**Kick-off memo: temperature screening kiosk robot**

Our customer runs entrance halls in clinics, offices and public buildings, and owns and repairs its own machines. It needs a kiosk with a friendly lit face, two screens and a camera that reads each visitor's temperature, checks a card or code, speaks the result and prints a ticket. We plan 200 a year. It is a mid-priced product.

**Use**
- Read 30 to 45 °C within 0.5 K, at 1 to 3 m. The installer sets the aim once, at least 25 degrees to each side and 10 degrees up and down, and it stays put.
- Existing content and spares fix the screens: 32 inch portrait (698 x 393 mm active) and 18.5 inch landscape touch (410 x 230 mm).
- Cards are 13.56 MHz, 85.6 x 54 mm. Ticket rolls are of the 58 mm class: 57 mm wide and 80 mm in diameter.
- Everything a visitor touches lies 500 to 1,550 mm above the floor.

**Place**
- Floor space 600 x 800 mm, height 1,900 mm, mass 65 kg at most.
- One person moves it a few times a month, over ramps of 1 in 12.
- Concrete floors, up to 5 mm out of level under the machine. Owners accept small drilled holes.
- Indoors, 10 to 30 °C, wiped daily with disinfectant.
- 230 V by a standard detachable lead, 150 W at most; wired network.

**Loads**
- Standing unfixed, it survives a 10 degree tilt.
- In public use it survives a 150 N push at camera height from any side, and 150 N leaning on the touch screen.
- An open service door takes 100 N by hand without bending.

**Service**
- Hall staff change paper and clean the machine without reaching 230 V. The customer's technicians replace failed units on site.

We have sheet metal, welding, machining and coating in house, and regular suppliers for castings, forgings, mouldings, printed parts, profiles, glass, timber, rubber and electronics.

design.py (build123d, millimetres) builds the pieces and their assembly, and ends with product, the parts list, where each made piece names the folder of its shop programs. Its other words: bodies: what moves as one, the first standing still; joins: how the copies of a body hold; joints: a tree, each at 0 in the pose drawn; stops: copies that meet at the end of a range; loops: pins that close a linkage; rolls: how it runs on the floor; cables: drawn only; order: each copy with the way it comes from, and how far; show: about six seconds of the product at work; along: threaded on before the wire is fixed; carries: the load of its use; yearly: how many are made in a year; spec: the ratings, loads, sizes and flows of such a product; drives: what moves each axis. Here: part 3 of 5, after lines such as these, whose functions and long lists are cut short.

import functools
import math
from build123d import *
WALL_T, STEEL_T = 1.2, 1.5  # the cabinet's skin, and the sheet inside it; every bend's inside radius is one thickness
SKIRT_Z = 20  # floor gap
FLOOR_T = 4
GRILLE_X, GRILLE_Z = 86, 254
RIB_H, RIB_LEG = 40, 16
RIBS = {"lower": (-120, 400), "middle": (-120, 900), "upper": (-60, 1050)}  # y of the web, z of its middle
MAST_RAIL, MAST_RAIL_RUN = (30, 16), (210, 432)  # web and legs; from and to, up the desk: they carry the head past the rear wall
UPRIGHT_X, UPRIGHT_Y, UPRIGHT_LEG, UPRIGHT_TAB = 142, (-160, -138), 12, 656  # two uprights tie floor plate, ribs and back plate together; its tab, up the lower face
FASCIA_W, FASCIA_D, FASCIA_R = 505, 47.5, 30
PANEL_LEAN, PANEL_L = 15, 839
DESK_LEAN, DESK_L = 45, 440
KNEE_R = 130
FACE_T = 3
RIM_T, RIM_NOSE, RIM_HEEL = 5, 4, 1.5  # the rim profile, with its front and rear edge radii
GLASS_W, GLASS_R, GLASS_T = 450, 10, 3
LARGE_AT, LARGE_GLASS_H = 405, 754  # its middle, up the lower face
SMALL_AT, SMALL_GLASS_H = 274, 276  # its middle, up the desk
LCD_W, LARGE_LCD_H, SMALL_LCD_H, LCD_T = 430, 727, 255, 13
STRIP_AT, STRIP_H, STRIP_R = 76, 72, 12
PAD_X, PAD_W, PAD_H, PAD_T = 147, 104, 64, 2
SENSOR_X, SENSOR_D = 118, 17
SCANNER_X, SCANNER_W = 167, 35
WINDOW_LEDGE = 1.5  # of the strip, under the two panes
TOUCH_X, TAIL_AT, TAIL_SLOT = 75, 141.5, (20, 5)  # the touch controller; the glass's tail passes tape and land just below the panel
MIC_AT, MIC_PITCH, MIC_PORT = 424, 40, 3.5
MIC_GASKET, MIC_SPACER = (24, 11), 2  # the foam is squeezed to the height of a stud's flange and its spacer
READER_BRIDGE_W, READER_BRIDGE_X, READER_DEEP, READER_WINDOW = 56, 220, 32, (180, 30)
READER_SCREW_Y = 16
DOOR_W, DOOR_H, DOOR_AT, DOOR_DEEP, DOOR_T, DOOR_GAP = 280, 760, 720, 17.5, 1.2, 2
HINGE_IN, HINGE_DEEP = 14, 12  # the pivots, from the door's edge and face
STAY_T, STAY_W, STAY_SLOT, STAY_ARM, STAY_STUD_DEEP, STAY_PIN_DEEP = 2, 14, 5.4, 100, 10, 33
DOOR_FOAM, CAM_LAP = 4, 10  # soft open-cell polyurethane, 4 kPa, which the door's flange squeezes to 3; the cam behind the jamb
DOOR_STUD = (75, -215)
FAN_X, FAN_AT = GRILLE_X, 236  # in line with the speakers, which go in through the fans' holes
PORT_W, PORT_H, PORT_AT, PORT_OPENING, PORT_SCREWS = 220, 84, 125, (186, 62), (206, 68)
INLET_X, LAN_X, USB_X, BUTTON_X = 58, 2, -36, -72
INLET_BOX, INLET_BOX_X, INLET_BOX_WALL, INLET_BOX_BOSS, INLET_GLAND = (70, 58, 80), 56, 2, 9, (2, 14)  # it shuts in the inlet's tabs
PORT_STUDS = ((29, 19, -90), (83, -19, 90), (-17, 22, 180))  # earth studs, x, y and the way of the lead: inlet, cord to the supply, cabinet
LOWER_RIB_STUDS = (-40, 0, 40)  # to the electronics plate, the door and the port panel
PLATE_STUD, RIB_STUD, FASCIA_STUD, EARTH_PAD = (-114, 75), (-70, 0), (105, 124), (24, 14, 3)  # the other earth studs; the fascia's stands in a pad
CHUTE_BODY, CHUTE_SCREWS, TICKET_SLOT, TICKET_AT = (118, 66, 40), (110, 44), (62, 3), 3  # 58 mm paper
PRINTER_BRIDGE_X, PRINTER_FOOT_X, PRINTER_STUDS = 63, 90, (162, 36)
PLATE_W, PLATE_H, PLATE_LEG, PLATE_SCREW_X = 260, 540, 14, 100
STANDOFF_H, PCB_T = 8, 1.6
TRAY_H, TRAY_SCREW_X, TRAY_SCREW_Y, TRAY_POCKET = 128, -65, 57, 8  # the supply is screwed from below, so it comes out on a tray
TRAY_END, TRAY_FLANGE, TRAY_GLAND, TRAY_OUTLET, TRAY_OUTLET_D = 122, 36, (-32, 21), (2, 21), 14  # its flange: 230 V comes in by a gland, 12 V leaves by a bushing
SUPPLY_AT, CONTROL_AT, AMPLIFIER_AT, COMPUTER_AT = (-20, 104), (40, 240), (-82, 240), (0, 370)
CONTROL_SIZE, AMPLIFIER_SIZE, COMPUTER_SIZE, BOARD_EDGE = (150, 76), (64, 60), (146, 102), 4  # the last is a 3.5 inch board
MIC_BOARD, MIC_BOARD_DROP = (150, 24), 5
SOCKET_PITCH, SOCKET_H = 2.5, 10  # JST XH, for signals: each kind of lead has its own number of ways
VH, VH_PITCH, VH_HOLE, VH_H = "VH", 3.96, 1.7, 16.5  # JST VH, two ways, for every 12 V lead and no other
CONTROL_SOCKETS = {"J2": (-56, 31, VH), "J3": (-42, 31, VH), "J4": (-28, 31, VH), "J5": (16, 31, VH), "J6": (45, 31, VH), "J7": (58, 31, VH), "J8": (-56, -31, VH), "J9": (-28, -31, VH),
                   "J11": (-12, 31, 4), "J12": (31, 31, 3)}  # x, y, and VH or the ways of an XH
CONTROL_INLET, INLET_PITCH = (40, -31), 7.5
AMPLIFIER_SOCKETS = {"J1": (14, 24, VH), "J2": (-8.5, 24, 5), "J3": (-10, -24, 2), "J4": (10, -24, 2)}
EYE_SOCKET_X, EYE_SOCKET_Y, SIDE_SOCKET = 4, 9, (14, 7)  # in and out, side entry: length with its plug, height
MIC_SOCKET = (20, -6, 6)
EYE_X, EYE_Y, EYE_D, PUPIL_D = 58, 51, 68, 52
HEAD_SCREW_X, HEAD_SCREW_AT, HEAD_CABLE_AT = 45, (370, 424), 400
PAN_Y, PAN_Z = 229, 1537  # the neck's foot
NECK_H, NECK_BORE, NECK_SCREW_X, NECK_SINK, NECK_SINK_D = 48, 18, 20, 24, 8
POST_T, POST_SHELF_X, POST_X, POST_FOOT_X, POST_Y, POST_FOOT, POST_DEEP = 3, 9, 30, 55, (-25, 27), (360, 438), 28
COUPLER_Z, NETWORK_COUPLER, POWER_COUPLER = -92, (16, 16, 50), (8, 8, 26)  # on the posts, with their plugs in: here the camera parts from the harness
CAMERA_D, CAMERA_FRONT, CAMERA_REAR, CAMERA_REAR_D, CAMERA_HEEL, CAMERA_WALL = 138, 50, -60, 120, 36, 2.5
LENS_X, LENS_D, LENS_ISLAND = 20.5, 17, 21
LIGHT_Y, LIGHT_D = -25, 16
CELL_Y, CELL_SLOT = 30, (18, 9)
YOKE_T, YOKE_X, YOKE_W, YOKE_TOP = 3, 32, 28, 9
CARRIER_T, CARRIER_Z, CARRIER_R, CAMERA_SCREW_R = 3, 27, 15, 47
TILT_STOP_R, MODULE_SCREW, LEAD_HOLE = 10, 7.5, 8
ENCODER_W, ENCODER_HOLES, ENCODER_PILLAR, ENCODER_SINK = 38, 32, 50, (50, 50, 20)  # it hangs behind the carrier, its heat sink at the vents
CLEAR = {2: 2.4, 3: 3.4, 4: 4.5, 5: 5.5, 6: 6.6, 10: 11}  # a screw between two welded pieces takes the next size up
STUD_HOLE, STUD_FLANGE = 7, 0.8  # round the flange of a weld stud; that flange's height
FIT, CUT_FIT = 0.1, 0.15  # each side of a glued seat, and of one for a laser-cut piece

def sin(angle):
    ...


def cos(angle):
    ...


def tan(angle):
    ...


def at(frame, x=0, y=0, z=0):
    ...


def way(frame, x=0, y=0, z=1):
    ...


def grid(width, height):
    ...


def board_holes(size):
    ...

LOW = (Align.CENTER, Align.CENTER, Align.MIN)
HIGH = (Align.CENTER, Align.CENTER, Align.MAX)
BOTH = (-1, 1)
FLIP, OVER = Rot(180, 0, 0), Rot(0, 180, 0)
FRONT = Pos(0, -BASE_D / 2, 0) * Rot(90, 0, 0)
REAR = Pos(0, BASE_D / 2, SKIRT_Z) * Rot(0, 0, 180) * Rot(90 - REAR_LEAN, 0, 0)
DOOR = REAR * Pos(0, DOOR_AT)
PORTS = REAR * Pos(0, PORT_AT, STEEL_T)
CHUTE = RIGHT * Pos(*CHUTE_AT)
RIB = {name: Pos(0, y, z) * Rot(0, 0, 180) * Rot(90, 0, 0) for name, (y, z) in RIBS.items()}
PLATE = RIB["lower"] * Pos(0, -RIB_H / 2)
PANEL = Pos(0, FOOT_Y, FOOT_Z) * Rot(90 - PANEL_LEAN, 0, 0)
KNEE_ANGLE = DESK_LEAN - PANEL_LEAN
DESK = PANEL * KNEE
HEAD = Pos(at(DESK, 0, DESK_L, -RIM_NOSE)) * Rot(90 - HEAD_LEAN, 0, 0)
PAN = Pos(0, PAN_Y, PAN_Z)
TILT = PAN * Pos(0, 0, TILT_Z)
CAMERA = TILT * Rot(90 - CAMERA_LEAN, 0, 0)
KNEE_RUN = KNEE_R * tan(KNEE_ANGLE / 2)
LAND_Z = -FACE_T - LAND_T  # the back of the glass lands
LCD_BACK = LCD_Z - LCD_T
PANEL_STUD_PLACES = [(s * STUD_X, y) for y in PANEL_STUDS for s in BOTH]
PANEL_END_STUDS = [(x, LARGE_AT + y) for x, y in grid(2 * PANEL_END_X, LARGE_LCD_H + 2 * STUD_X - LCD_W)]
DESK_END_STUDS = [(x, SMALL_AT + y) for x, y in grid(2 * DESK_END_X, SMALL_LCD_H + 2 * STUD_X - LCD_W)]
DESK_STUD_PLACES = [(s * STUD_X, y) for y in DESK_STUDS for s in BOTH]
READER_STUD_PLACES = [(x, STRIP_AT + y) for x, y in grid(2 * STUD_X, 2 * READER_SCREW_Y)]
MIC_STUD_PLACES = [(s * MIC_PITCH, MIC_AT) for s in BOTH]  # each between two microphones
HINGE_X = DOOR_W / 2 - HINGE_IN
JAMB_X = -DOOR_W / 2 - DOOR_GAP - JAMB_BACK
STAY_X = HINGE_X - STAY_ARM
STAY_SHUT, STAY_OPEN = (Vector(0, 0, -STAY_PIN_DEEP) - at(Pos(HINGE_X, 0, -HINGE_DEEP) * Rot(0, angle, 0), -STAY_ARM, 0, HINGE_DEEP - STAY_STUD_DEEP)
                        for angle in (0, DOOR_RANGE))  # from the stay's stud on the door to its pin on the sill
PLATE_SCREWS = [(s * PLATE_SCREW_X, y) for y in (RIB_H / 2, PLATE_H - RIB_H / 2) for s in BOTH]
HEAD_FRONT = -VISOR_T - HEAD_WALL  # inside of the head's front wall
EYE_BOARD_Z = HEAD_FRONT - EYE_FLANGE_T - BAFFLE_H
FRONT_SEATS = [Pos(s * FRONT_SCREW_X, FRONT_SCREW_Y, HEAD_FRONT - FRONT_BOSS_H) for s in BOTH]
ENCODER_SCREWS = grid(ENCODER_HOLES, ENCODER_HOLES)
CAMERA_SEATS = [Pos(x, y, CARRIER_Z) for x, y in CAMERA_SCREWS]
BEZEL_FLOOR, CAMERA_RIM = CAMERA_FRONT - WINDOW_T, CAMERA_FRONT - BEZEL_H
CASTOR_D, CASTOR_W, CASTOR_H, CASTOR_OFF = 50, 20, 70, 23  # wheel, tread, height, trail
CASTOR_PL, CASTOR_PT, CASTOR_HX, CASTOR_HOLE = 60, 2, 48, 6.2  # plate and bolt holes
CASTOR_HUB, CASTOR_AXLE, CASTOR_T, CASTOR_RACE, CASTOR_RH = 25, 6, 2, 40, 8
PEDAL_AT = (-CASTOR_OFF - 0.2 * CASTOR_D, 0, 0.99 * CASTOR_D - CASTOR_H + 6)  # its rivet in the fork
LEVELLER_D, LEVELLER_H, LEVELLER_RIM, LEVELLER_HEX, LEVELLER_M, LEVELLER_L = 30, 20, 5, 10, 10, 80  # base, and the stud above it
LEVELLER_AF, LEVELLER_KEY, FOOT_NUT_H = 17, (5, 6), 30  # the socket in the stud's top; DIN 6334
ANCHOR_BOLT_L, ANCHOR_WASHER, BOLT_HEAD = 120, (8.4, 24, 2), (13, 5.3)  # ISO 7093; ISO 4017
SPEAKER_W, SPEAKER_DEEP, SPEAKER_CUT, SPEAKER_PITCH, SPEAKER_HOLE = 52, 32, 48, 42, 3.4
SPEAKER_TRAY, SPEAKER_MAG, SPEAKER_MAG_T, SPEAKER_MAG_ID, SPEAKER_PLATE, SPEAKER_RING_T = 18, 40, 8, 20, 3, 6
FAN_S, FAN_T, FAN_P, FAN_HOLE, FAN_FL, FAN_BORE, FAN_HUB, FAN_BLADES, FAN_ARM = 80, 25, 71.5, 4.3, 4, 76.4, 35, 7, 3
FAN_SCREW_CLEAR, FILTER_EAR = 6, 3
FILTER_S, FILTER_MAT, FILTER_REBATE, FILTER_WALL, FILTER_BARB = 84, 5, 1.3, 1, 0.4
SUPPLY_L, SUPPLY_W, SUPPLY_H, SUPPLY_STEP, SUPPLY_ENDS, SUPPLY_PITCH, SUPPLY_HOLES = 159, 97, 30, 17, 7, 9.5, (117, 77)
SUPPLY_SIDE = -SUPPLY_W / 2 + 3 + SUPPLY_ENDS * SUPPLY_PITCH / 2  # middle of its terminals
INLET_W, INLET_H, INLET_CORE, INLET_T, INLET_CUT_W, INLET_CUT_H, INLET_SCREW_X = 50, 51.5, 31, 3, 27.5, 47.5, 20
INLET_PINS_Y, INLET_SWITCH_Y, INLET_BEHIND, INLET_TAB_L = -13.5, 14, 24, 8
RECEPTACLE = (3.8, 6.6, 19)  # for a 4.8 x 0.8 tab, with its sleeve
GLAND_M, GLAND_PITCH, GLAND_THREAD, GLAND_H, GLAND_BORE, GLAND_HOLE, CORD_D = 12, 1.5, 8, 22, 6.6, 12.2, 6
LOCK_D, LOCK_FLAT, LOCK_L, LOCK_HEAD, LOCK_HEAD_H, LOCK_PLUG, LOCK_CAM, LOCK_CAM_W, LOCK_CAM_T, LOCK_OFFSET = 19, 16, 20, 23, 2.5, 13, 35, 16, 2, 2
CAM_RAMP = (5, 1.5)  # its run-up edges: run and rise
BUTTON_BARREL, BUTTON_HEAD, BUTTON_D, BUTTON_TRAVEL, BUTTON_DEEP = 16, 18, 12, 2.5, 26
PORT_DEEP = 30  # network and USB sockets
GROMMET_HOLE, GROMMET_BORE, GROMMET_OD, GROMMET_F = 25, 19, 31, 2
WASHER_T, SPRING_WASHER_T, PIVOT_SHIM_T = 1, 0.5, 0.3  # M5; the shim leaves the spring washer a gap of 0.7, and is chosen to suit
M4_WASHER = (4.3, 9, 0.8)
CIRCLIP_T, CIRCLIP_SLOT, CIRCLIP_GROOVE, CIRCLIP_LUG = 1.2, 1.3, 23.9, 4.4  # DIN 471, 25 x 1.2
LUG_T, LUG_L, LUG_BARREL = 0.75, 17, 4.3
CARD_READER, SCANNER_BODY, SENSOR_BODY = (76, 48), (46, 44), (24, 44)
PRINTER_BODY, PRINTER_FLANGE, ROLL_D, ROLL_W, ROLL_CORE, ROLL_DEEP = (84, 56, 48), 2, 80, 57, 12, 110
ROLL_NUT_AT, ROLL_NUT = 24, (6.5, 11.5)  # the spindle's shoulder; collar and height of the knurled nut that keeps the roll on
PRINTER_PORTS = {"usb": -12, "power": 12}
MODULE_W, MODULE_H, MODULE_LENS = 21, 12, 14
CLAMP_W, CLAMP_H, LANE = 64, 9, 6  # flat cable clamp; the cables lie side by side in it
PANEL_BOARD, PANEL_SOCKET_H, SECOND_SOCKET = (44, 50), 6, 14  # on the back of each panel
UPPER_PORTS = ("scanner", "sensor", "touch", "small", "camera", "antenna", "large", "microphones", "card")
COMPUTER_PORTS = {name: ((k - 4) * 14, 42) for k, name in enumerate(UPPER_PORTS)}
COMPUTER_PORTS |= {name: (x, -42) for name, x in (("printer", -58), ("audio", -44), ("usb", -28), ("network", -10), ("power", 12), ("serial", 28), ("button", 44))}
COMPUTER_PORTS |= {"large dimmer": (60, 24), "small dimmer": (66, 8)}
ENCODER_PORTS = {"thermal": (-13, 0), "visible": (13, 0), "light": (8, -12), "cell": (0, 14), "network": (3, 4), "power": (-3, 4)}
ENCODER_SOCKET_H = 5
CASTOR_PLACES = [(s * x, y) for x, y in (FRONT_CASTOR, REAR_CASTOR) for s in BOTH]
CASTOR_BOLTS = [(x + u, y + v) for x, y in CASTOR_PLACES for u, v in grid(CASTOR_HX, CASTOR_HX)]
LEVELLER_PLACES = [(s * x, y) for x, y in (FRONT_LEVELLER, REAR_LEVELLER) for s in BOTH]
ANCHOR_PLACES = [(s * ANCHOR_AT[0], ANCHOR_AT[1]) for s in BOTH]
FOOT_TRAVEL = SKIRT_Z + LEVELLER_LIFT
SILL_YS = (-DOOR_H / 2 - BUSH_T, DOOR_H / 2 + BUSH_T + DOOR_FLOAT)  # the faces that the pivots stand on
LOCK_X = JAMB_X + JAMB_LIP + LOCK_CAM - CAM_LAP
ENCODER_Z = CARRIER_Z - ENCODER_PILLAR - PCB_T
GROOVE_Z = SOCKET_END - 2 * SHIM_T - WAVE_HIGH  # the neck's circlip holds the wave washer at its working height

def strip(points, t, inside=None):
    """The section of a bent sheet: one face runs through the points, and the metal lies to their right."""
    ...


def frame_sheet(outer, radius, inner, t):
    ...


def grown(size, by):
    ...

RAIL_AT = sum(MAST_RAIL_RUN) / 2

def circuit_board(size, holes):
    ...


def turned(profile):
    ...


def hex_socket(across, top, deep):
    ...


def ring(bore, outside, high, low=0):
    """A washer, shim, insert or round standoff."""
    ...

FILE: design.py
def make_circlip():
    inner = CIRCLIP_GROOVE / 2
    with BuildPart() as clip:
        with BuildSketch():
            with Locations((0, 0.6)):
                Circle(inner + 2.4)
            Rectangle(12.2, inner + CIRCLIP_LUG, align=(Align.CENTER, Align.MAX))
            Circle(inner + CIRCLIP_LUG, mode=Mode.INTERSECT)
            Circle(inner, mode=Mode.SUBTRACT)
            Rectangle(4.2, 2 * inner, align=(Align.CENTER, Align.MAX), mode=Mode.SUBTRACT)
            with Locations(*[(s * 4.1, -inner - 1.8) for s in BOTH]):
                Circle(1, mode=Mode.SUBTRACT)  # for the pliers
        extrude(amount=CIRCLIP_T)
    return clip.part


# ---------------------------------------------------------------- castors and feet

CASTOR_AXLE_AT = (-CASTOR_OFF, 0, CASTOR_D / 2 - CASTOR_H)


def make_castor_plate():
    floor = CASTOR_PT + CASTOR_RH + CASTOR_T
    with BuildPart() as plate:
        with BuildSketch():
            RectangleRounded(CASTOR_PL, CASTOR_PL, 5)
            with GridLocations(CASTOR_HX, CASTOR_HX, 2, 2):
                Circle(CASTOR_HOLE / 2, mode=Mode.SUBTRACT)
        extrude(amount=-CASTOR_PT)
        with Locations((0, 0, -CASTOR_PT)):  # upper ball race, and the king pin that is riveted under the fork
            Cone(0.46 * CASTOR_RACE, 0.36 * CASTOR_RACE, 0.45 * CASTOR_RH, align=HIGH)
            Cylinder(CASTOR_AXLE / 2 + 1, floor - CASTOR_PT + 0.2, align=HIGH)
        with Locations((0, 0, -floor - 0.2)):
            Cone(0.6 * CASTOR_AXLE, 0.8 * CASTOR_AXLE + 1, 0.3 * CASTOR_AXLE, align=HIGH)
    return plate.part


def make_castor_fork(braked):
    top, width = -CASTOR_PT - CASTOR_RH, CASTOR_HUB + 2 * CASTOR_T
    with BuildPart() as fork:
        with BuildSketch(Plane.YZ):  # bent sheet: a crown and two legs
            with Locations((0, top - CASTOR_H)):
                RectangleRounded(width, 2 * CASTOR_H, 2.5 * CASTOR_T)
                RectangleRounded(CASTOR_HUB, 2 * CASTOR_H - 2 * CASTOR_T, 1.5 * CASTOR_T, mode=Mode.SUBTRACT)
        extrude(amount=2 * CASTOR_D, both=True)
        with BuildSketch(Plane.XZ):
            with Locations(CASTOR_AXLE_AT[::2]):
                Circle(1.3 * CASTOR_AXLE)
            with Locations((0, top - CASTOR_RH / 2)):
                Rectangle(CASTOR_RACE, CASTOR_RH)
            if braked:
                with Locations(PEDAL_AT[::2]):
                    Circle(5)
            make_hull()
        extrude(amount=CASTOR_D, both=True, mode=Mode.INTERSECT)
        if braked:
            with Locations((-CASTOR_RACE / 2 - CASTOR_D, 0, top)):  # the crown is open above the pedal
                Box(2 * CASTOR_D, CASTOR_HUB, 6 * CASTOR_T, mode=Mode.SUBTRACT)
            with Locations(PEDAL_AT):
                Cylinder(2.5, width + 2, rotation=(90, 0, 0))
        with Locations((0, 0, top)):  # lower ball race
            Cone(CASTOR_RACE / 2, 0.46 * CASTOR_RACE, 0.5 * CASTOR_RH, align=LOW)
            Cylinder(CASTOR_AXLE / 2 + 1.1, 3 * CASTOR_RH, mode=Mode.SUBTRACT)
        with Locations(CASTOR_AXLE_AT):
            Cylinder(CASTOR_AXLE / 2, width + 1.6 * CASTOR_AXLE, rotation=(90, 0, 0))
        for s in BOTH:  # the axle's head and nut
            with BuildSketch(Plane(Vector(CASTOR_AXLE_AT) + (0, s * width / 2, 0), (1, 0, 0), (0, s, 0))):
                RegularPolygon(0.8 * CASTOR_AXLE, 6, major_radius=False)
            extrude(amount=0.65 * CASTOR_AXLE)
    return fork.part


def make_castor_wheel():
    with BuildPart() as wheel:
        with Locations(Pos(CASTOR_AXLE_AT) * Rot(90, 0, 0)):
            Cylinder(CASTOR_D / 2, CASTOR_W)
            fillet(wheel.edges().filter_by(GeomType.CIRCLE), 0.16 * CASTOR_W)
            with Locations(*[(0, 0, s * CASTOR_W / 2) for s in BOTH]):
                Cylinder(0.33 * CASTOR_D, 0.6 * CASTOR_W, mode=Mode.SUBTRACT)
            Cylinder(0.9 * CASTOR_AXLE + 2, CASTOR_HUB - 0.4)
            Cylinder(CASTOR_AXLE / 2 + 0.1, 2 * CASTOR_HUB, mode=Mode.SUBTRACT)
    return wheel.part


def make_brake_pedal():
    x, _, z = PEDAL_AT
    knee, tip = (x - 9, z - 2), (x - 37.7, z - 5)
    with BuildPart() as pedal:
        for start, radius, end in (((x, z), 4, knee), (knee, 1.3, tip)):
            with BuildSketch(Plane.XZ):
                with Locations(start):
                    Circle(radius)
                with Locations(end):
                    Circle(1.3)
                make_hull()
            extrude(amount=CASTOR_HUB / 2 - 0.4, both=True)
        with Locations(PEDAL_AT):
            Cylinder(2.6, 2 * CASTOR_HUB, rotation=(90, 0, 0), mode=Mode.SUBTRACT)
    return pedal.part


@functools.cache
def make_levelling_foot():
    """On its sole. It runs freely: a key in its top, from the door, spins it down, or up tight against its nut; once down, a spanner in the floor gap levels it."""
    r, stud, top = LEVELLER_D / 2, LEVELLER_M / 2, LEVELLER_H + LEVELLER_L
    with BuildPart() as foot:
        add(turned([(0, 0), (r - 0.6, 0), (r, 0.6), (r, LEVELLER_RIM - 1), (r - 1, LEVELLER_RIM), (LEVELLER_AF * 0.58, LEVELLER_H - LEVELLER_HEX), (stud, LEVELLER_H - LEVELLER_HEX),
                    (stud, top - 0.9), (stud - 0.9, top), (0, top)]))
        with BuildSketch(Plane.XY.offset(LEVELLER_H)):
            RegularPolygon(LEVELLER_AF / 2, 6, major_radius=False)
        extrude(amount=-LEVELLER_HEX)
        add(hex_socket(LEVELLER_KEY[0], top, LEVELLER_KEY[1]), mode=Mode.SUBTRACT)
    return foot.part


# ---------------------------------------------------------------- units in the cabinet

SPEAKER_MOUTH = SPEAKER_CUT / 2 - 1.5
SPEAKER_TAGS = (0, -SPEAKER_CUT / 2 + 1, -SPEAKER_TRAY - 0.75)


def make_speaker():
    """Frame, magnet and terminal board."""
    a, b = SPEAKER_MOUTH, SPEAKER_CUT / 2 - 2
    with BuildPart() as frame:
        add(turned([(0, -SPEAKER_TRAY), (b, -SPEAKER_TRAY), (a + 0.9, 0), (a + 0.9, 0.8), (a, 0.8), (b - 0.9, 0.8 - SPEAKER_TRAY), (0, 0.8 - SPEAKER_TRAY)]))
        with PolarLocations((a + b) / 2, 4):
            with Locations((0, 0, -SPEAKER_TRAY / 2)):
                Box(12, 20, SPEAKER_TRAY / 2, mode=Mode.SUBTRACT)  # windows behind the cone
        with BuildSketch():
            RectangleRounded(SPEAKER_W, SPEAKER_W, 5)
            Circle(a, mode=Mode.SUBTRACT)
            with GridLocations(SPEAKER_PITCH, SPEAKER_PITCH, 2, 2):
                Circle(SPEAKER_HOLE / 2, mode=Mode.SUBTRACT)
        extrude(amount=0.8)
        with Locations((0, 0, -SPEAKER_TRAY)):
            Cylinder(SPEAKER_MAG / 2 - 1, SPEAKER_DEEP - SPEAKER_TRAY, align=HIGH)
            with Locations((0, 0, -SPEAKER_PLATE)):
                Cylinder(SPEAKER_MAG / 2, SPEAKER_MAG_T, align=HIGH)
            Box(10, -SPEAKER_TAGS[1], 1.5, align=(Align.CENTER, Align.MAX, Align.MAX))
    return frame.part


def make_speaker_cone():
    a, coil, low, roll = SPEAKER_MOUTH, SPEAKER_MAG_ID / 2 - 1.4, 2.5 - SPEAKER_TRAY, 4
    with BuildPart() as cone:
        with BuildSketch(Plane.XZ):  # edge, roll, cone and dust cap
            with BuildLine():
                for z in (0.8, 1.2):
                    Line((a + 1.5, z), (a - 0.5, z))
                    ThreePointArc((a - 0.5, z), (a - 0.5 - roll / 2, z + 0.35 * roll), (a - 0.5 - roll, z))
                    Line((a - 0.5 - roll, z), (coil, low + z))
                    ThreePointArc((coil, low + z), (coil / 2, low + z + 0.26 * coil), (0, low + z + 0.35 * coil))
                Line((a + 1.5, 0.8), (a + 1.5, 1.2))
                Line((0, low + 0.35 * coil + 0.8), (0, low + 0.35 * coil + 1.2))
            make_face()
        revolve(axis=Axis.Z)
        add(ring(2 * a + 1, SPEAKER_W - 1, 2, 0.8))
    return cone.part


def make_fan_frame():
    with BuildPart() as frame:
        with BuildSketch(Plane.XY, Plane.XY.offset(FAN_T - FAN_FL)):
            RectangleRounded(FAN_S, FAN_S, 3.5)
        extrude(amount=FAN_FL)
        Cylinder(FAN_S / 2 - 0.2, FAN_T, align=LOW)
        Hole(FAN_BORE / 2)
        with BuildSketch():  # the motor's base on its struts
            Circle(FAN_HUB / 2)
            Rectangle(FAN_BORE + 1, 4)
            Rectangle(4, FAN_BORE + 1)
        extrude(amount=FAN_ARM)
        with GridLocations(FAN_P, FAN_P, 2, 2):
            Hole(FAN_HOLE / 2)
    return frame.part


def make_fan_rotor():
    low, high, tip = FAN_ARM + 0.4, FAN_T - 0.5, FAN_BORE / 2 - 1
    with BuildPart() as blade:
        for r, lean in ((FAN_HUB / 2 - 4, 48), (tip + 2, 28)):
            half = 0.45 * (high - low) / sin(lean)
            with BuildSketch(Plane((r, 0, (low + high) / 2), (0, cos(lean), sin(lean)), (1, 0, 0))):
                with BuildLine():
                    ThreePointArc((-half, 0), (0, half * 0.14 + 1), (half, 0))
                    ThreePointArc((half, 0), (0, half * 0.14), (-half, 0))
                make_face()
        loft()
        Cylinder(tip, FAN_T, align=LOW, mode=Mode.INTERSECT)
    with BuildPart() as rotor:
        with Locations((0, 0, low)):
            Cylinder(FAN_HUB / 2, high - low, align=LOW)
        with PolarLocations(0, FAN_BLADES):
            add(blade.part)
    return rotor.part


def fan_grille(side):
    with BuildSketch() as grille:
        RectangleRounded(side, side, 6 + (side - FILTER_S) / 2)
        Circle(FAN_BORE / 2, mode=Mode.SUBTRACT)
        for d in range(14, FAN_S - 8, 13):
            add(Circle(d / 2, mode=Mode.PRIVATE) - Circle(d / 2 - 1.6, mode=Mode.PRIVATE))
        Rectangle(FAN_S, 2)
        Rectangle(2, FAN_S)
    return grille.sketch


@functools.cache
def make_fan_guard():
    with BuildPart() as guard:
        extrude(fan_grille(FILTER_S), amount=FILTER_EAR)
        with GridLocations(FAN_P, FAN_P, 2, 2):
            Hole(FAN_SCREW_CLEAR / 2)
    return guard.part


@functools.cache
def make_fan_filter():
    """A guard with a rebate for the cover's barbs; it stays screwed to its fan when the mat is cleaned."""
    with BuildPart() as base:
        add(make_fan_guard())
        add(frame_sheet((FILTER_S + 2, FILTER_S + 2), 1, (FILTER_S - 2, FILTER_S - 2), FILTER_REBATE), mode=Mode.SUBTRACT)
    return base.part


def make_filter_mat():
    with BuildPart() as mat:
        with BuildSketch() as outline:
            Rectangle(FILTER_S - 0.5, FILTER_S - 0.5)
            chamfer(outline.vertices(), 21)  # clear of the screws
        extrude(amount=FILTER_MAT)
    return mat.part


@functools.cache
def make_filter_cover():
    inside, roof = FILTER_S / 2 + FIT, FILTER_EAR + FILTER_MAT
    tip, side = FILTER_S / 2 - FILTER_BARB, 2 * (inside + FILTER_WALL)
    with BuildPart() as barb:
        with BuildSketch(Plane.XZ):
            Polygon((inside, 0.2), (inside, FILTER_REBATE), (tip, FILTER_REBATE), (tip, FILTER_REBATE - 0.2), align=None)
        extrude(amount=10, both=True)
    with BuildPart() as cover:
        with BuildSketch(Plane.XY.offset(roof)):
            add(fan_grille(side))
        extrude(amount=1.5)
        with BuildSketch(Plane.XY.offset(roof)):
            RectangleRounded(side, side, 6 + FIT + FILTER_WALL)
            RectangleRounded(2 * inside, 2 * inside, 6 + FIT, mode=Mode.SUBTRACT)
        extrude(amount=0.2 - roof)
        with PolarLocations(0, 4):
            add(barb.part)
    return cover.part


SUPPLY_EDGE = SUPPLY_L / 2 - SUPPLY_STEP  # the cover ends here, and the terminals begin
SUPPLY_TERMINALS = [(SUPPLY_EDGE + SUPPLY_STEP / 2, SUPPLY_SIDE + (k - (SUPPLY_ENDS - 1) / 2) * SUPPLY_PITCH, SUPPLY_H - 13) for k in range(SUPPLY_ENDS)]  # L, N, earth, two minus, two plus

def make_power_supply():
    with BuildPart() as supply:
        with Locations((-SUPPLY_STEP / 2, 0)):
            Box(SUPPLY_L - SUPPLY_STEP, SUPPLY_W, SUPPLY_H, align=LOW)
        Box(SUPPLY_L, SUPPLY_W, 1.5, align=LOW)
        with Locations((SUPPLY_EDGE + SUPPLY_STEP / 2 - 1, SUPPLY_SIDE)):
            Box(SUPPLY_STEP - 2, SUPPLY_ENDS * SUPPLY_PITCH + 1.5, SUPPLY_H - 13, align=LOW)
            with GridLocations(0, SUPPLY_PITCH, 1, SUPPLY_ENDS + 1):
                Box(SUPPLY_STEP - 2, 1.5, SUPPLY_H - 5, align=LOW)
        with Locations(*SUPPLY_TERMINALS):
            Cylinder(3.3, 4, align=LOW)
        with Locations((-SUPPLY_STEP / 2, 0, SUPPLY_H)):
            with GridLocations(16, 8, 8, 10):
                Box(12, 4, 2, mode=Mode.SUBTRACT)  # vents
        with GridLocations(*SUPPLY_HOLES, 2, 2):
            Cylinder(3 / 2, 2.5, align=LOW, mode=Mode.SUBTRACT)  # a screw may enter 2
    return supply.part


def make_terminal_cover():
    with BuildPart() as cover:
        with Locations((SUPPLY_L / 2, SUPPLY_SIDE, SUPPLY_H - 0.5)):
            Box(SUPPLY_STEP, SUPPLY_ENDS * SUPPLY_PITCH + 1.5, 1.2, align=(Align.MAX, Align.CENTER, Align.MAX))
            Box(1.2, SUPPLY_ENDS * SUPPLY_PITCH + 1.5, 7, align=(Align.MAX, Align.CENTER, Align.MAX))
    return cover.part


INLET_PINS = {"live": (-7, INLET_PINS_Y - 2), "neutral": (7, INLET_PINS_Y - 2), "earth": (0, INLET_PINS_Y + 2)}
SWITCH_TABS = [(x, INLET_SWITCH_Y + y) for x, y in grid(8, 7)]


def make_mains_inlet():
    with BuildPart() as inlet:
        with BuildSketch():
            RectangleRounded(INLET_CORE, INLET_H, 2)
            with GridLocations(2 * INLET_SCREW_X, 0, 2, 1):
                Circle(INLET_W / 2 - INLET_SCREW_X)
            make_hull()
        extrude(amount=INLET_T)
        with BuildSketch():
            RectangleRounded(INLET_CUT_W - 0.4, INLET_CUT_H - 0.4, 2.3)
        extrude(amount=-INLET_BEHIND)
        with BuildSketch(Plane.XY.offset(INLET_T)):  # IEC 60320 C14
            with Locations((0, INLET_PINS_Y)):
                Polygon((-12.3, -8.3), (12.3, -8.3), (12.3, 3.3), (7.3, 8.3), (-7.3, 8.3), (-12.3, 3.3), align=None)
        extrude(amount=-16.5, mode=Mode.SUBTRACT)
        with Locations(*[(x, y, INLET_T - 2) for x, y in INLET_PINS.values()]):
            Box(2, 4, 15.5, align=HIGH)
        with Locations(*[(x, y, -INLET_BEHIND) for x, y in (*INLET_PINS.values(), *SWITCH_TABS)]):
            Box(0.8, 4.8, INLET_TAB_L, align=HIGH)
        with Locations((0, INLET_SWITCH_Y, INLET_T)):
            Box(19.2, 13, 18, mode=Mode.SUBTRACT)  # the rocker's well
        with BuildSketch(Plane.XY.offset(INLET_T)):  # the fuse drawer
            Rectangle(24, 8)
            Rectangle(23, 7, mode=Mode.SUBTRACT)
        extrude(amount=-1.5, mode=Mode.SUBTRACT)
        with Locations(*[(s * INLET_SCREW_X, 0, INLET_T) for s in BOTH]):
            CounterSinkHole(CLEAR[3] / 2, 3.36, counter_sink_angle=90)
    return inlet.part


@functools.cache
def make_tab_receptacle():
    """It covers a mains tab from root to tip, and its spring is drawn into the tab that it grips."""
    with BuildPart() as receptacle:
        Box(*RECEPTACLE, align=HIGH)
        Box(0.75, 4.8, INLET_TAB_L + 1, align=HIGH, mode=Mode.SUBTRACT)
        with Locations((0, 0, -INLET_TAB_L)):
            Cylinder(2.8 / 2, RECEPTACLE[2], align=HIGH, mode=Mode.SUBTRACT)  # the barrel that its lead is crimped in
    return receptacle.part


def make_rocker():
    with BuildPart() as rocker:
        with BuildSketch(Plane.XZ):
            Polygon((-8.8, 3.2), (0, 1.8), (8.8, 3.2), (8.2, -3), (-8.2, -3), align=None)
        extrude(amount=6.3, both=True)
    return rocker.part


def panel_socket(mouth):
    """A feed-through with the same socket at each end."""
    with BuildPart() as socket:
        add(turned([(0, -PORT_DEEP), (11, -PORT_DEEP), (11, 0), (13, 0), (13, 2), (12, 3), (0, 3)]))
        with Locations((0, 0, 3)):
            Box(*mouth, 12, align=HIGH, mode=Mode.SUBTRACT)
    return socket.part


def make_network_socket():
    return panel_socket((11.9, 10.5))  # RJ45


def make_usb_socket():
    return panel_socket((12.5, 5.1))  # USB A


def make_button_body():
    well, r = -0.6 - BUTTON_TRAVEL, BUTTON_BARREL / 2
    return turned([(0, -BUTTON_DEEP), (r - 1, -BUTTON_DEEP), (r - 1, -15), (r, -15), (r, 0), (BUTTON_HEAD / 2, 0), (BUTTON_HEAD / 2, 1.2), (BUTTON_HEAD / 2 - 0.8, 2),
                   (BUTTON_D / 2 + 0.1, 2), (BUTTON_D / 2 + 0.1, well), (0, well)])


def make_button_cap():
    return turned([(0, -0.5), (BUTTON_D / 2, -0.5), (BUTTON_D / 2, 2), (BUTTON_D / 2 - 0.3, 2.3), (0, 2.3)])


CAM_Z, CAM_SQUARE = -LOCK_L - 0.2, 7  # the cam's seat on the plug


def make_lock_barrel():
    with BuildPart() as barrel:
        Cylinder(LOCK_D / 2, LOCK_L, align=HIGH)
        Box(LOCK_D, LOCK_FLAT, 2 * LOCK_L, mode=Mode.INTERSECT)
        Cylinder(LOCK_HEAD / 2, LOCK_HEAD_H, align=LOW)
        chamfer(barrel.edges().group_by(Axis.Z)[-1], 1)
        Hole(LOCK_PLUG / 2 + 0.05)
    return barrel.part


def make_lock_plug():
    with BuildPart() as plug:
        with Locations((0, 0, LOCK_HEAD_H)):
            Cylinder(LOCK_PLUG / 2, LOCK_HEAD_H - CAM_Z, align=HIGH)
            Box(2.3, 7.8, 12, align=HIGH, mode=Mode.SUBTRACT)  # keyway
        with Locations((0, 0, CAM_Z)):
            Box(CAM_SQUARE, CAM_SQUARE, LOCK_CAM_T - 0.2, align=HIGH)
        with Locations((0, 0, CAM_Z - LOCK_CAM_T)):
            Cylinder(4 / 2, 7, align=LOW, mode=Mode.SUBTRACT)
    return plug.part


def make_lock_cam():
    """Its sloping edges draw the door in against the foam as it turns."""
    step, (run, rise), face = LOCK_CAM_W / 2 + 3, CAM_RAMP, CAM_Z - LOCK_OFFSET
    with BuildPart() as ramps:
        with Locations((LOCK_CAM, 0, face)):
            Box(2 * (CAM_LAP + run), 2 * LOCK_CAM_W, rise, align=HIGH)
        for inset, z in ((0, face - rise), (run, face)):
            with BuildSketch(Plane.XY.offset(z)):
                RectangleRounded(*grown((2 * LOCK_CAM, LOCK_CAM_W), -inset), run + 1 - inset)
        loft(mode=Mode.SUBTRACT)
    with BuildPart() as cam:
        with BuildSketch(Plane.XZ):
            add(strip([(-LOCK_CAM_W / 2, CAM_Z), (step, CAM_Z), (step + 2 * LOCK_OFFSET, face), (LOCK_CAM, face)], LOCK_CAM_T))
        extrude(amount=LOCK_CAM_W / 2, both=True)
        fillet(cam.edges().filter_by(Axis.Z), run + 1)
        add(ramps.part, mode=Mode.SUBTRACT)
        Box(CAM_SQUARE + 0.1, CAM_SQUARE + 0.1, 4 * LOCK_L, mode=Mode.SUBTRACT)
    return cam.part


@functools.cache
def make_ring_terminal():
    with BuildPart() as lug:
        with BuildSketch():
            Circle(4)
            Rectangle(8, 3, align=(Align.MIN, Align.CENTER))
            Circle(4.3 / 2, mode=Mode.SUBTRACT)
        extrude(amount=LUG_T)
        with Locations((LUG_L - 5, 0, LUG_BARREL / 2 - 0.5)):
            Cylinder(LUG_BARREL / 2, 10, rotation=(0, 90, 0))
    return lug.part


def make_grommet():
    with BuildPart() as grommet:
        Cylinder(GROMMET_OD / 2, GROMMET_F, align=LOW)
        fillet(grommet.edges().group_by(Axis.Z)[-1], 0.6 * GROMMET_F)
        Cylinder(GROMMET_HOLE / 2, STEEL_T, align=HIGH)
        with Locations((0, 0, -STEEL_T)):  # the lip that is pushed through
            Cone(GROMMET_HOLE / 2 - 1, GROMMET_HOLE / 2 + 1, 2 * GROMMET_F, align=HIGH)
        Hole(GROMMET_BORE / 2)
    return grommet.part


def make_cable_clamp():
    with BuildPart() as clamp:
        with BuildSketch(Plane.XZ):
            with Locations((0, CLAMP_H / 2)):
                RectangleRounded(CLAMP_W, CLAMP_H, 2)
                RectangleRounded(CLAMP_W - 4, CLAMP_H - 3, 1, mode=Mode.SUBTRACT)
        extrude(amount=6, both=True)
    return clamp.part


@functools.cache
def plugged_socket(ways):
    """JST XH, upright, with its keyed plug in."""
    wide = (ways + 1) * SOCKET_PITCH
    with BuildPart() as socket:
        Box(wide, 5.75, 7, align=LOW)
        Box(wide - 1.6, 4.1, SOCKET_H, align=LOW)
    return socket.part


@functools.cache
def make_power_socket():
    """JST VH, upright, with its plug latched to the wall behind its two pins."""
    with BuildPart() as socket:
        with Locations((0, 2)):
            Box(2 * VH_PITCH, 6.8, VH_H, align=(Align.CENTER, Align.MAX, Align.MIN))
            Box(5.5, 1.7, 11, align=(Align.CENTER, Align.MIN, Align.MIN))
    return socket.part


def make_side_socket():
    """JST XH, three ways, with its plug toward +x."""
    long, high = SIDE_SOCKET
    with BuildPart() as socket:
        Box(long - 3, 4 * SOCKET_PITCH, high, align=(Align.MIN, Align.CENTER, Align.MIN))
        with Locations((0, 0, high / 2)):
            Box(long, 4 * SOCKET_PITCH - 1.6, 4.1, align=(Align.MIN, Align.CENTER, Align.CENTER))
    return socket.part


def make_terminal_block():
    with BuildPart() as block:
        Box(2 * INLET_PITCH, 10, 14, align=LOW)
        with Locations((0, 0, 14)):
            with GridLocations(INLET_PITCH, 0, 2, 1):
                Cylinder(2.2, 2, align=HIGH, mode=Mode.SUBTRACT)  # clamp screws
    return block.part


def make_computer():
    with BuildPart() as board:
        add(circuit_board(COMPUTER_SIZE, board_holes(COMPUTER_SIZE)))
        with Locations(*[(x, y, PCB_T) for x, y in COMPUTER_PORTS.values()]):
            Box(11, 7, SOCKET_H, align=LOW)  # sockets, with their plugs in
        with Locations((0, 0, PCB_T)):
            Box(24, 24, 2, align=LOW)  # processor
            with GridLocations(88, 22, 2, 2):
                Box(14, 11, 1.2, align=LOW)  # memories
    return board.part


def heat_sink(wide, long, high):
    with BuildPart() as sink:
        Box(wide, long, 3, align=LOW)
        with GridLocations(6, 0, wide // 6 + 1, 1):
            Box(1.6, long, high, align=LOW)
    return sink.part


def coupler(size):
    """With a plug in each end."""
    wide, deep, long = size
    with BuildPart() as made:
        Box(wide, deep, 0.64 * long)
        Box(0.72 * wide, 0.55 * deep, long)
    return made.part


def make_printer():
    """The ticket leaves at z = 0; the roll hangs on an arm behind."""
    wide, high, deep = PRINTER_BODY
    with BuildPart() as printer:
        with BuildSketch():
            RectangleRounded(CHUTE_BODY[0], high, 3)
            with GridLocations(*CHUTE_SCREWS, 2, 2):
                Circle(2, mode=Mode.SUBTRACT)
        extrude(amount=-PRINTER_FLANGE)
        Box(wide, high, deep, align=HIGH)
        with Locations((0, TICKET_AT)):
            Box(TICKET_SLOT[0], 1.5, deep, align=HIGH, mode=Mode.SUBTRACT)  # paper path
        with Locations(*[(x, high / 2, -deep / 2) for x in PRINTER_PORTS.values()]):
            Box(12, 12, 8)
        with BuildSketch(Plane.YZ.offset(-ROLL_W / 2 - 1)):
            with Locations((0, -(ROLL_DEEP + deep) / 2)):
                SlotCenterToCenter(ROLL_DEEP - deep, 30, rotation=90)
        extrude(amount=-2)
        with Locations(Pos(ROLL_NUT_AT, 0, -ROLL_DEEP) * Rot(0, 90, 0)):
            Cylinder(ROLL_CORE / 2 - 0.02, ROLL_NUT_AT + ROLL_W / 2 + 2, align=HIGH)
            Cylinder(5 / 2, ROLL_NUT[1], align=LOW)
    return printer.part


def make_paper_roll():
    return ring(ROLL_CORE, ROLL_D, ROLL_W / 2, -ROLL_W / 2)


# ---------------------------------------------------------------- units in the fascia, head and camera


def cover_glass(height):
    with BuildPart() as glass:
        with BuildSketch():
            RectangleRounded(GLASS_W, height, GLASS_R)
        extrude(amount=GLASS_T)
        chamfer(glass.edges().group_by(Axis.Z)[-1], 0.4)
    return glass.part


def panel_frame(height, active):
    with BuildPart() as frame:
        Box(LCD_W, height, LCD_T, align=HIGH)
        chamfer(frame.edges().group_by(Axis.Z)[0], 1)
        Box(*grown(active, 1.5), 2, align=HIGH, mode=Mode.SUBTRACT)
    return frame.part


def panel_cell(active):
    with BuildPart() as cell:
        Box(*active, 2, align=HIGH)
    return cell.part


def make_panel_board():
    """A timing, backlight or touch board on the back of a panel; its sockets face -y, the first at the origin."""
    with BuildPart() as board:
        with Locations((0, PANEL_BOARD[1] / 2)):
            Box(*PANEL_BOARD, PCB_T, align=HIGH)
            Box(14, 14, PCB_T + 2, align=HIGH)
        with Locations((0, 0), (SECOND_SOCKET, 0)):
            Box(12, 9, PCB_T + PANEL_SOCKET_H, align=(Align.CENTER, Align.MIN, Align.MAX))
    return board.part


def reader_module(size, high, nose):
    """It stands on the reader bridge, on two M3 screws, and looks through the strip."""
    with BuildPart() as module:
        with BuildSketch():
            RectangleRounded(*size, 2)
        extrude(amount=high)
        if nose:
            extrude(nose, amount=READER_DEEP - 1)
        with GridLocations(0, 2 * READER_SCREW_Y, 1, 2):
            Cylinder(3 / 2, 6, align=LOW, mode=Mode.SUBTRACT)
    return module.part


def make_card_reader():
    return reader_module(CARD_READER, READER_DEEP - GLASS_T - 0.5, None)


def make_code_scanner():
    return reader_module(SCANNER_BODY, READER_DEEP - 8, RectangleRounded(*grown((SCANNER_W, SCANNER_W), -WINDOW_LEDGE - 0.5), 2))


def make_presence_sensor():
    return reader_module(SENSOR_BODY, READER_DEEP - 12, Circle(SENSOR_D / 2 - WINDOW_LEDGE - 0.5))


def disc(d, high):
    return turned([(0, 0), (d / 2, 0), (d / 2, high), (0, high)])


def make_antenna():
    with BuildPart() as antenna:
        Box(40, 9, 0.8, align=HIGH)
        Cylinder(1.3, 3, align=HIGH)  # U.FL socket, with its plug on
    return antenna.part


MODULE_Z = CARRIER_Z + CARRIER_T


def camera_module(high, nose, reach):
    with BuildPart() as module:
        with BuildSketch():
            RectangleRounded(MODULE_W, MODULE_W, 2)
        extrude(amount=high)
        extrude(nose, amount=reach - MODULE_Z)
        with GridLocations(0, 2 * MODULE_SCREW, 1, 2):
            Cylinder(2 / 2, 4.5, align=LOW, mode=Mode.SUBTRACT)
    return module.part


def make_thermal_core():
    return camera_module(MODULE_H, Circle(MODULE_LENS / 2), BEZEL_FLOOR - 0.5)


def make_visible_module():
    return camera_module(MODULE_H / 2, Circle(MODULE_LENS / 2), BEZEL_FLOOR - 0.5)


def make_fill_light():
    return camera_module(MODULE_H / 2, Circle(LIGHT_D / 2 - 0.5), CAMERA_FRONT - 0.5)


def make_light_cell():
    return camera_module(MODULE_H / 2, SlotOverall(*grown(CELL_SLOT, -1.5), rotation=90), CAMERA_FRONT - 0.5)


def make_encoder_board():
    with BuildPart() as board:
        with BuildSketch():
            RectangleRounded(ENCODER_W, ENCODER_W, 2)
            with Locations(*ENCODER_SCREWS):
                Circle(CLEAR[2] / 2, mode=Mode.SUBTRACT)
        extrude(amount=PCB_T)
        with Locations(*ENCODER_PORTS.values()):
            Box(5, 5, PCB_T + ENCODER_SOCKET_H, align=LOW)
        Box(14, 14, 2, align=HIGH)
    return board.part


# ---------------------------------------------------------------- where the copies lie


def spots(frame, points, z=0, turn=Pos()):
    return [frame * Pos(x, y, z) * turn for x, y in points]


def each(places, move):
    return [place * move for place in places]


CASTORS = [*spots(Pos(), CASTOR_PLACES[:2], CASTOR_H, Rot(0, 0, 90)), *spots(Pos(), CASTOR_PLACES[2:], CASTOR_H, Rot(0, 0, -90))]  # parked with the wheels outward
CASTOR_SCREWS = spots(Pos(), CASTOR_BOLTS, CASTOR_H - CASTOR_PT, FLIP)
LEVELLERS = spots(Pos(), LEVELLER_PLACES, SKIRT_Z)  # screwed up
STOP_NUTS = spots(Pos(), LEVELLER_PLACES, CASTOR_H + FLOOR_T + FOOT_TRAVEL)  # each comes down on the floor plate while its foot has all of its thread
ANCHORS = spots(Pos(), ANCHOR_PLACES, CASTOR_H - ANCHOR_WASHER[2])  # as they travel, drawn up under the floor plate
WING_NUTS = spots(Pos(), ANCHOR_PLACES, CASTOR_H + FLOOR_T + ANCHOR_WASHER[2], Rot(0, 0, 90))
GRILLES = spots(FRONT, [(s * GRILLE_X, GRILLE_Z) for s in BOTH], -WALL_T)
SPEAKERS = each(GRILLES, Pos(0, 0, -SPEAKER_RING_T - 0.8))
SPEAKER_STUDS = [place for grille in GRILLES for place in spots(grille, grid(SPEAKER_PITCH, SPEAKER_PITCH), 0, FLIP)]
FILTERS = spots(REAR, [(s * FAN_X, FAN_AT) for s in BOTH])
FANS = each(FILTERS, Pos(0, 0, -WALL_T - FAN_T))
GUARDS = each(FANS, FLIP)
FAN_SCREWS = [place for guard in FILTERS + GUARDS for place in spots(guard, grid(FAN_P, FAN_P), FILTER_EAR)]
PORT_SCREW_PLACES = spots(PORTS, grid(*PORT_SCREWS))
INLET, LAN, USB, BUTTON = spots(PORTS, [(x, 0) for x in (INLET_X, LAN_X, USB_X, BUTTON_X)])
INLET_SCREWS = spots(INLET, [(s * INLET_SCREW_X, 0) for s in BOTH], INLET_T)
ROCKER = INLET * Pos(0, INLET_SWITCH_Y, INLET_T - 1)
RECEPTACLES = spots(INLET, [*INLET_PINS.values(), *SWITCH_TABS], -INLET_BEHIND)
MAINS_BOX = PORTS * Pos(INLET_BOX_X, 0, -STEEL_T)
BEHIND = Pos(0, 0, -STEEL_T) * FLIP  # on the far side of a sheet

UPRIGHTS = spots(Pos(), [(s * UPRIGHT_X + WALL_T / 2, 0) for s in BOTH], 0, Location(Plane.YZ))
RAILS = spots(DESK, [(s * HEAD_SCREW_X, RAIL_AT) for s in BOTH], STEEL_T - FASCIA_D, Rot(0, 0, 90) * FLIP)
SILLS = [DOOR * Pos(0, y) * Rot(0, 0, turn) for y, turn in zip(SILL_YS, (0, 180))]
JAMB = DOOR * Pos(JAMB_X, 0)
PIVOTS = [DOOR * Pos(HINGE_X, y, -HINGE_DEEP) * Rot(90 * s, 0, 0) for y, s in zip(SILL_YS, BOTH)]  # on the sills, z into the door
BUSHES = [DOOR * Pos(HINGE_X, s * DOOR_H / 2, -HINGE_DEEP) * Rot(-90 * s, 0, 0) for s in BOTH]
STAY_PIN = DOOR * Pos(0, SILL_YS[0], -STAY_PIN_DEEP) * Rot(-90, 0, 0)
STAY = DOOR * Location(Plane((STAY_X, DOOR_T + WASHER_T - DOOR_H / 2, -STAY_STUD_DEEP), STAY_SHUT, (0, 1, 0)))
LOCK = DOOR * Pos(LOCK_X, 0) * Rot(0, 0, 180)
SHEET_EARTHS = [*((RIB["lower"] * Pos(x, 0) * Rot(0, 0, -90), STEEL_T) for x in LOWER_RIB_STUDS), (RIB["upper"] * Pos(*RIB_STUD) * Rot(0, 0, 90), STEEL_T),
                (PLATE * Pos(*PLATE_STUD, STEEL_T) * Rot(0, 0, -90), STEEL_T), (DOOR * Pos(*DOOR_STUD, -DOOR_T) * FLIP * Rot(0, 0, 90), DOOR_T),
                *((PORTS * Pos(x, y) * Rot(0, 0, turn) * BEHIND, STEEL_T) for x, y, turn in PORT_STUDS)]  # on the bare metal round each stud, x along its lead
FASCIA_EARTH = DESK * Pos(*FASCIA_STUD, -FACE_T) * OVER
EARTHS = [*(place for place, _ in SHEET_EARTHS), FASCIA_EARTH * Pos(0, 0, EARTH_PAD[2])]
LUGS = each(EARTHS, Pos(0, 0, M4_WASHER[2]))

RIB_NUTS = spots(PLATE, PLATE_SCREWS, -STEEL_T, FLIP)
TRAY = PLATE * Pos(*SUPPLY_AT, STEEL_T)
SUPPLY = TRAY * Pos(0, 0, WALL_T)
GLANDS = [MAINS_BOX * Pos(*INLET_GLAND, -INLET_BOX[2]) * FLIP, TRAY * Pos(TRAY_END, *TRAY_GLAND) * Rot(0, 90, 0)]
OUTLET = TRAY * Pos(TRAY_END, *TRAY_OUTLET) * Rot(0, 90, 0)
CONTROL, AMPLIFIER, COMPUTER = spots(PLATE, (CONTROL_AT, AMPLIFIER_AT, COMPUTER_AT), STANDOFF_H)
PRINTER = CHUTE * Pos(0, 0, -CHUTE_BODY[2] - STEEL_T)
PRINTER_SEATS = spots(CHUTE, grid(*PRINTER_STUDS), -WALL_T, FLIP)
ROLL = PRINTER * Pos(0, 0, -ROLL_DEEP) * Rot(0, 90, 0)
POWER_LANE, MAINS_LANE, LOW_CLAMP_Y = -90, -155, 0  # x of the looms, and y of the clamps on the floor plate
CLAMPS = [*spots(RIB["upper"], [(0, 0), (-POWER_LANE, 0)]), *spots(Pos(), [(0, LOW_CLAMP_Y), (MAINS_LANE, LOW_CLAMP_Y)], CASTOR_H + FLOOR_T)]

KNEE_RIMS = [PANEL * Pos(s * (FASCIA_W / 2 - RIM_T), PANEL_L - KNEE_RUN, -KNEE_R) * Rot(90 - KNEE_ANGLE / 2, 90 * s, 0) for s in BOTH]
LARGE, SMALL, STRIP = PANEL * Pos(0, LARGE_AT), DESK * Pos(0, SMALL_AT), DESK * Pos(0, STRIP_AT)
PILLAR_SEATS = [*spots(PANEL, PANEL_STUD_PLACES), *spots(DESK, DESK_STUD_PLACES)]
NUT_SEATS = [*spots(PANEL, PANEL_END_STUDS), *spots(DESK, DESK_END_STUDS + READER_STUD_PLACES)]
BRACKETS = [seat * Pos(0, 0, LAND_Z) * Rot(0, 0, turn) for seat, turn in zip(PILLAR_SEATS + NUT_SEATS, 5 * [180, 0] + 2 * [-90, -90, 90, 90])]
ON_BRACKET = Pos(0, 0, LAND_Z - STEEL_T) * FLIP
LARGE_BOARD, LARGE_DRIVER = spots(PANEL, [(-2 * LANE, 705), (POWER_LANE - 1.5 * LANE, 705)], LCD_BACK)
SMALL_BOARD, TOUCH_BOARD, SMALL_DRIVER = spots(DESK, [(x, 185) for x in (25, TOUCH_X, POWER_LANE - 0.5 * LANE)], LCD_BACK)
CARD, SENSOR, SCANNER = spots(STRIP, [(x, 0) for x in (-PAD_X, SENSOR_X, SCANNER_X)], -READER_DEEP)
MIC_STUDS, MIC_Z = spots(DESK, MIC_STUD_PLACES, -FACE_T, FLIP), -FACE_T - STUD_FLANGE - MIC_SPACER
MICROPHONES = DESK * Pos(0, MIC_AT - MIC_BOARD_DROP, MIC_Z) * OVER
GROMMET = DESK * Pos(0, HEAD_CABLE_AT, STEEL_T - FASCIA_D)

EYES = spots(HEAD, [(s * EYE_X, EYE_Y) for s in BOTH])
EYE_BOARDS = [eye * Pos(0, 0, EYE_BOARD_Z - PCB_T) * Rot(0, 0, turn) for eye, turn in zip(EYES, (0, 180))]  # their sockets face each other
EYE_SOCKETS = [place for board in EYE_BOARDS for place in spots(board, [(EYE_SOCKET_X, s * EYE_SOCKET_Y) for s in BOTH], 0, FLIP)]
ANTENNA = HEAD * Pos(0, 20, HEAD_FRONT)
FRONT_PLACES, BEZEL_PLACES = [HEAD * seat * FLIP for seat in FRONT_SEATS], [CAMERA * seat * FLIP for seat in CAMERA_SEATS]  # z out of the wells
TRUNNIONS = [TILT * Rot(0, 90 * s, 0) * Pos(0, 0, YOKE_X) for s in BOTH]  # on the yoke's ears, z outward
THERMAL, VISIBLE = spots(CAMERA, [(s * LENS_X, 0) for s in BOTH], MODULE_Z)
FILL_LIGHT, LIGHT_CELL = spots(CAMERA, [(0, LIGHT_Y), (0, CELL_Y)], MODULE_Z, Rot(0, 0, 90))
ENCODER = CAMERA * Pos(0, 0, ENCODER_Z)
COUPLERS = {port: (PAN * Pos(s * (POST_X - size[0] / 2), 0, COUPLER_Z), size) for port, s, size in (("power", -1, POWER_COUPLER), ("network", 1, NETWORK_COUPLER))}

BOARD_SOCKETS = [(name, frame * Pos(x, y, PCB_T), ways) for name, frame, sockets in (("Control board", CONTROL, CONTROL_SOCKETS.values()), ("Amplifier board", AMPLIFIER, AMPLIFIER_SOCKETS.values()),
                                                                                      ("Microphone board", MICROPHONES, [MIC_SOCKET])) for x, y, ways in sockets]
TERMINAL_BLOCK = CONTROL * Pos(*CONTROL_INLET, PCB_T)


def sockets_of(kind):
    return [place for _, place, ways in BOARD_SOCKETS if ways == kind]


# ---------------------------------------------------------------- harness

BEND = 4  # bend radius, in cable diameters
LOW_RUN, HIGH_RUN = 41, 52  # over the electronics plate, the two levels that leads run at
DESK_RUN, LOBE_RUN = -38, -71  # behind the desk's face, and in the head's lobe
FLOOR_RUN = CASTOR_H + FLOOR_T + CLAMP_H / 2
RIB_RUN = RIBS["upper"][0] - RIBS["lower"][0] + CLAMP_H / 2
RIB_AT = RIBS["upper"][1] - RIBS["lower"][1] + RIB_H / 2
PANEL_PLUG_Z = -PCB_T - PANEL_SOCKET_H / 2


def xyz(vector):
    return [round(v, 6) + 0 for v in vector]


def route(d, corners, body="cabinet"):
    """Points and directions along straight runs that are joined by round bends."""
    ways = [(b - a).normalized() for a, b in zip(corners, corners[1:])]
    points = [(corners[0], ways[0])]
    for corner, before, after in zip(corners[1:], ways, ways[1:]):
        setback = max(BEND * d * tan(before.get_angle(after) / 2), d)
        points += [(corner - before * setback, before), (corner + after * setback, after)]
    points.append((corners[-1], ways[-1]))
    return [[body, xyz(p), xyz(w)] for (p, w), (then, _) in zip(points, points[1:] + [(Vector(), 0)]) if (then - p).length > d / 2]


def cable(d, finish, corners, body="cabinet", then=()):
    return {"d": d, "finish": finish + " plastic", "through": route(d, corners, body) + [[on, xyz(p), xyz(w)] for on, p, w in then]}


def plug(board_at, socket, level=LOW_RUN):
    """Out of an upright socket on the electronics plate."""
    top = STANDOFF_H + PCB_T + (VH_H if VH in socket else SOCKET_H)
    return [at(PLATE, board_at[0] + socket[0], board_at[1] + socket[1], z) for z in (top, level)]


def control(name, level=LOW_RUN):
    return plug(CONTROL_AT, CONTROL_SOCKETS[name], level)


def amplifier(name):
    return plug(AMPLIFIER_AT, AMPLIFIER_SOCKETS[name])


def computer(name, level=LOW_RUN):
    return plug(COMPUTER_AT, COMPUTER_PORTS[name], level)


def into(frame, x, y, z, approach):
    """The last straight of a lead, which ends at x, y, z of a frame."""
    return [at(frame, x + approach[0], y + approach[1], z + approach[2]), at(frame, x, y, z)]


def lane_of(port):
    return (4 - UPPER_PORTS.index(port)) * LANE


def riser(start, x):
    """From a plug up the electronics plate, into the lane at x."""
    return [*start, start[1] + (0, 0, 30), Vector(x, start[1].Y, start[1].Z + 85)]


def over_rib(start, x):
    return [*riser(start, x), at(PLATE, -x, PLATE_H + 10, LOW_RUN), at(PLATE, -x, RIB_AT - RIB_H, RIB_RUN)]


def up_desk(start, x):
    """Through the clamp on the upper rib and the hatch, and on behind the desk."""
    foot = at(DESK, x, 0, DESK_RUN)
    return [*over_rib(start, x), at(DESK, x, (at(PLATE, z=RIB_RUN).Y - foot.Y) / sin(DESK_LEAN), DESK_RUN)]


def to_large_panel(start, x, board):
    return [*riser(start, x), at(PLATE, -x, PLATE_H - 5, LOW_RUN), *into(board, 0, 0, PANEL_PLUG_Z, (0, -33, 0))]


def to_small_panel(start, x, board):
    return [*up_desk(start, x), at(DESK, x, 125, DESK_RUN), *into(board, 0, 0, PANEL_PLUG_Z, (0, -30, 0))]


def to_reader(port, module, size, up):
    x = lane_of(port)
    return [*over_rib(computer(port), x), at(PLATE, -x, RIB_AT + RIB_H, RIB_RUN), at(STRIP, x, up, 6 - READER_DEEP), *into(module, 0, size[1] / 2, 6, (0, up - size[1] / 2, 0))]


def to_head(start, x, across):
    """Between the mast rails, and through the grommet into the head's lobe."""
    return [*up_desk(start, x), at(DESK, x, 125, DESK_RUN), at(DESK, across, MAST_RAIL_RUN[0] - 15, DESK_RUN), at(DESK, across, HEAD_CABLE_AT, DESK_RUN), at(DESK, across, HEAD_CABLE_AT, LOBE_RUN)]


def to_coupler(start, x, across, port):
    place, size = COUPLERS[port]
    end = at(place, z=-size[2] / 2)
    return [*to_head(start, x, across), at(DESK, end.X, (PAN_Y - at(DESK, z=LOBE_RUN).Y) / sin(DESK_LEAN), LOBE_RUN), end]

def camera_tail(d, finish, port):
    """From its coupler up the neck's bore, where it twists with the pan, and round a loop that gives the tilt its slack."""
    (u, v), (place, size) = ENCODER_PORTS[port], COUPLERS[port]
    return cable(d, finish, into(place, 0, 0, size[2] / 2, (0, 0, d))[::-1],
                 then=[("cabinet", at(PAN, u, 0, GROOVE_Z), (0, 0, 1)), ("neck", at(PAN, u, 0, NECK_H), (0, 0, 1)), ("camera", at(ENCODER, u, v, PCB_T + ENCODER_SOCKET_H), way(CAMERA, z=-1))])


def module_lead(module, port):
    return cable(1.6, "grey", [at(module), at(module, z=-10), *into(ENCODER, *ENCODER_PORTS[port], PCB_T + ENCODER_SOCKET_H, (0, 0, 16))], "camera")


def along_floor(start, x):
    """Down to the floor plate and through a clamp on it."""
    y = start[-1].Y
    return [*start, Vector(start[-1].X, y, at(PLATE).Z - 40), Vector(x, y, 250), Vector(x, y, FLOOR_RUN), Vector(x, LOW_CLAMP_Y + 35, FLOOR_RUN)]


def supply_terminal(k):
    u, v, z = SUPPLY_TERMINALS[k]
    return into(SUPPLY, u + 3.3, v, z + 2.2, (12, 0, 0))


def cord_end(k):
    """Inside a gland, where the cord's cores leave its sheath."""
    return into(GLANDS[k], 0, 0, -GLAND_THREAD, (0, 0, -10))[::-1]


def output_wire(k, side):
    """Through the tray's bushing and round its flange to the control board."""
    v, out = -2 * side, 16 + 2 * side
    return [*supply_terminal(k)[::-1], at(OUTLET, 0, v, -14), at(OUTLET, 0, v, out), at(OUTLET, 0, TRAY_H / 2 + 6 - v, out), *into(TERMINAL_BLOCK, side * INLET_PITCH / 2, -5, 6, (0, -20, 0))]


def inlet_tab(tab, long):
    return into(INLET, *tab, -INLET_BEHIND - INLET_TAB_L, (0, 0, INLET_TAB_L - RECEPTACLE[2] - long))


def lug_end(k, straight=25):
    return into(LUGS[k], LUG_L, 0, LUG_BARREL / 2 - 0.5, (straight, 0, 0))


def boxed_lug(k, deep):
    """In the inlet box, up from its floor."""
    corner, end = lug_end(k, 14)
    return [corner - way(PORTS) * deep, corner, end]


def to_speaker(socket, speaker):
    start = amplifier(socket)
    return [*start, Vector(start[1].X, start[1].Y, GRILLE_Z), *into(speaker, *SPEAKER_TAGS, (0, -35, 0))]


def eye_plug(k):
    return into(EYE_SOCKETS[k], SIDE_SOCKET[0], 0, SIDE_SOCKET[1] / 2, (EYE_X - EYE_SOCKET_X - SIDE_SOCKET[0] - LANE, 0, 0))
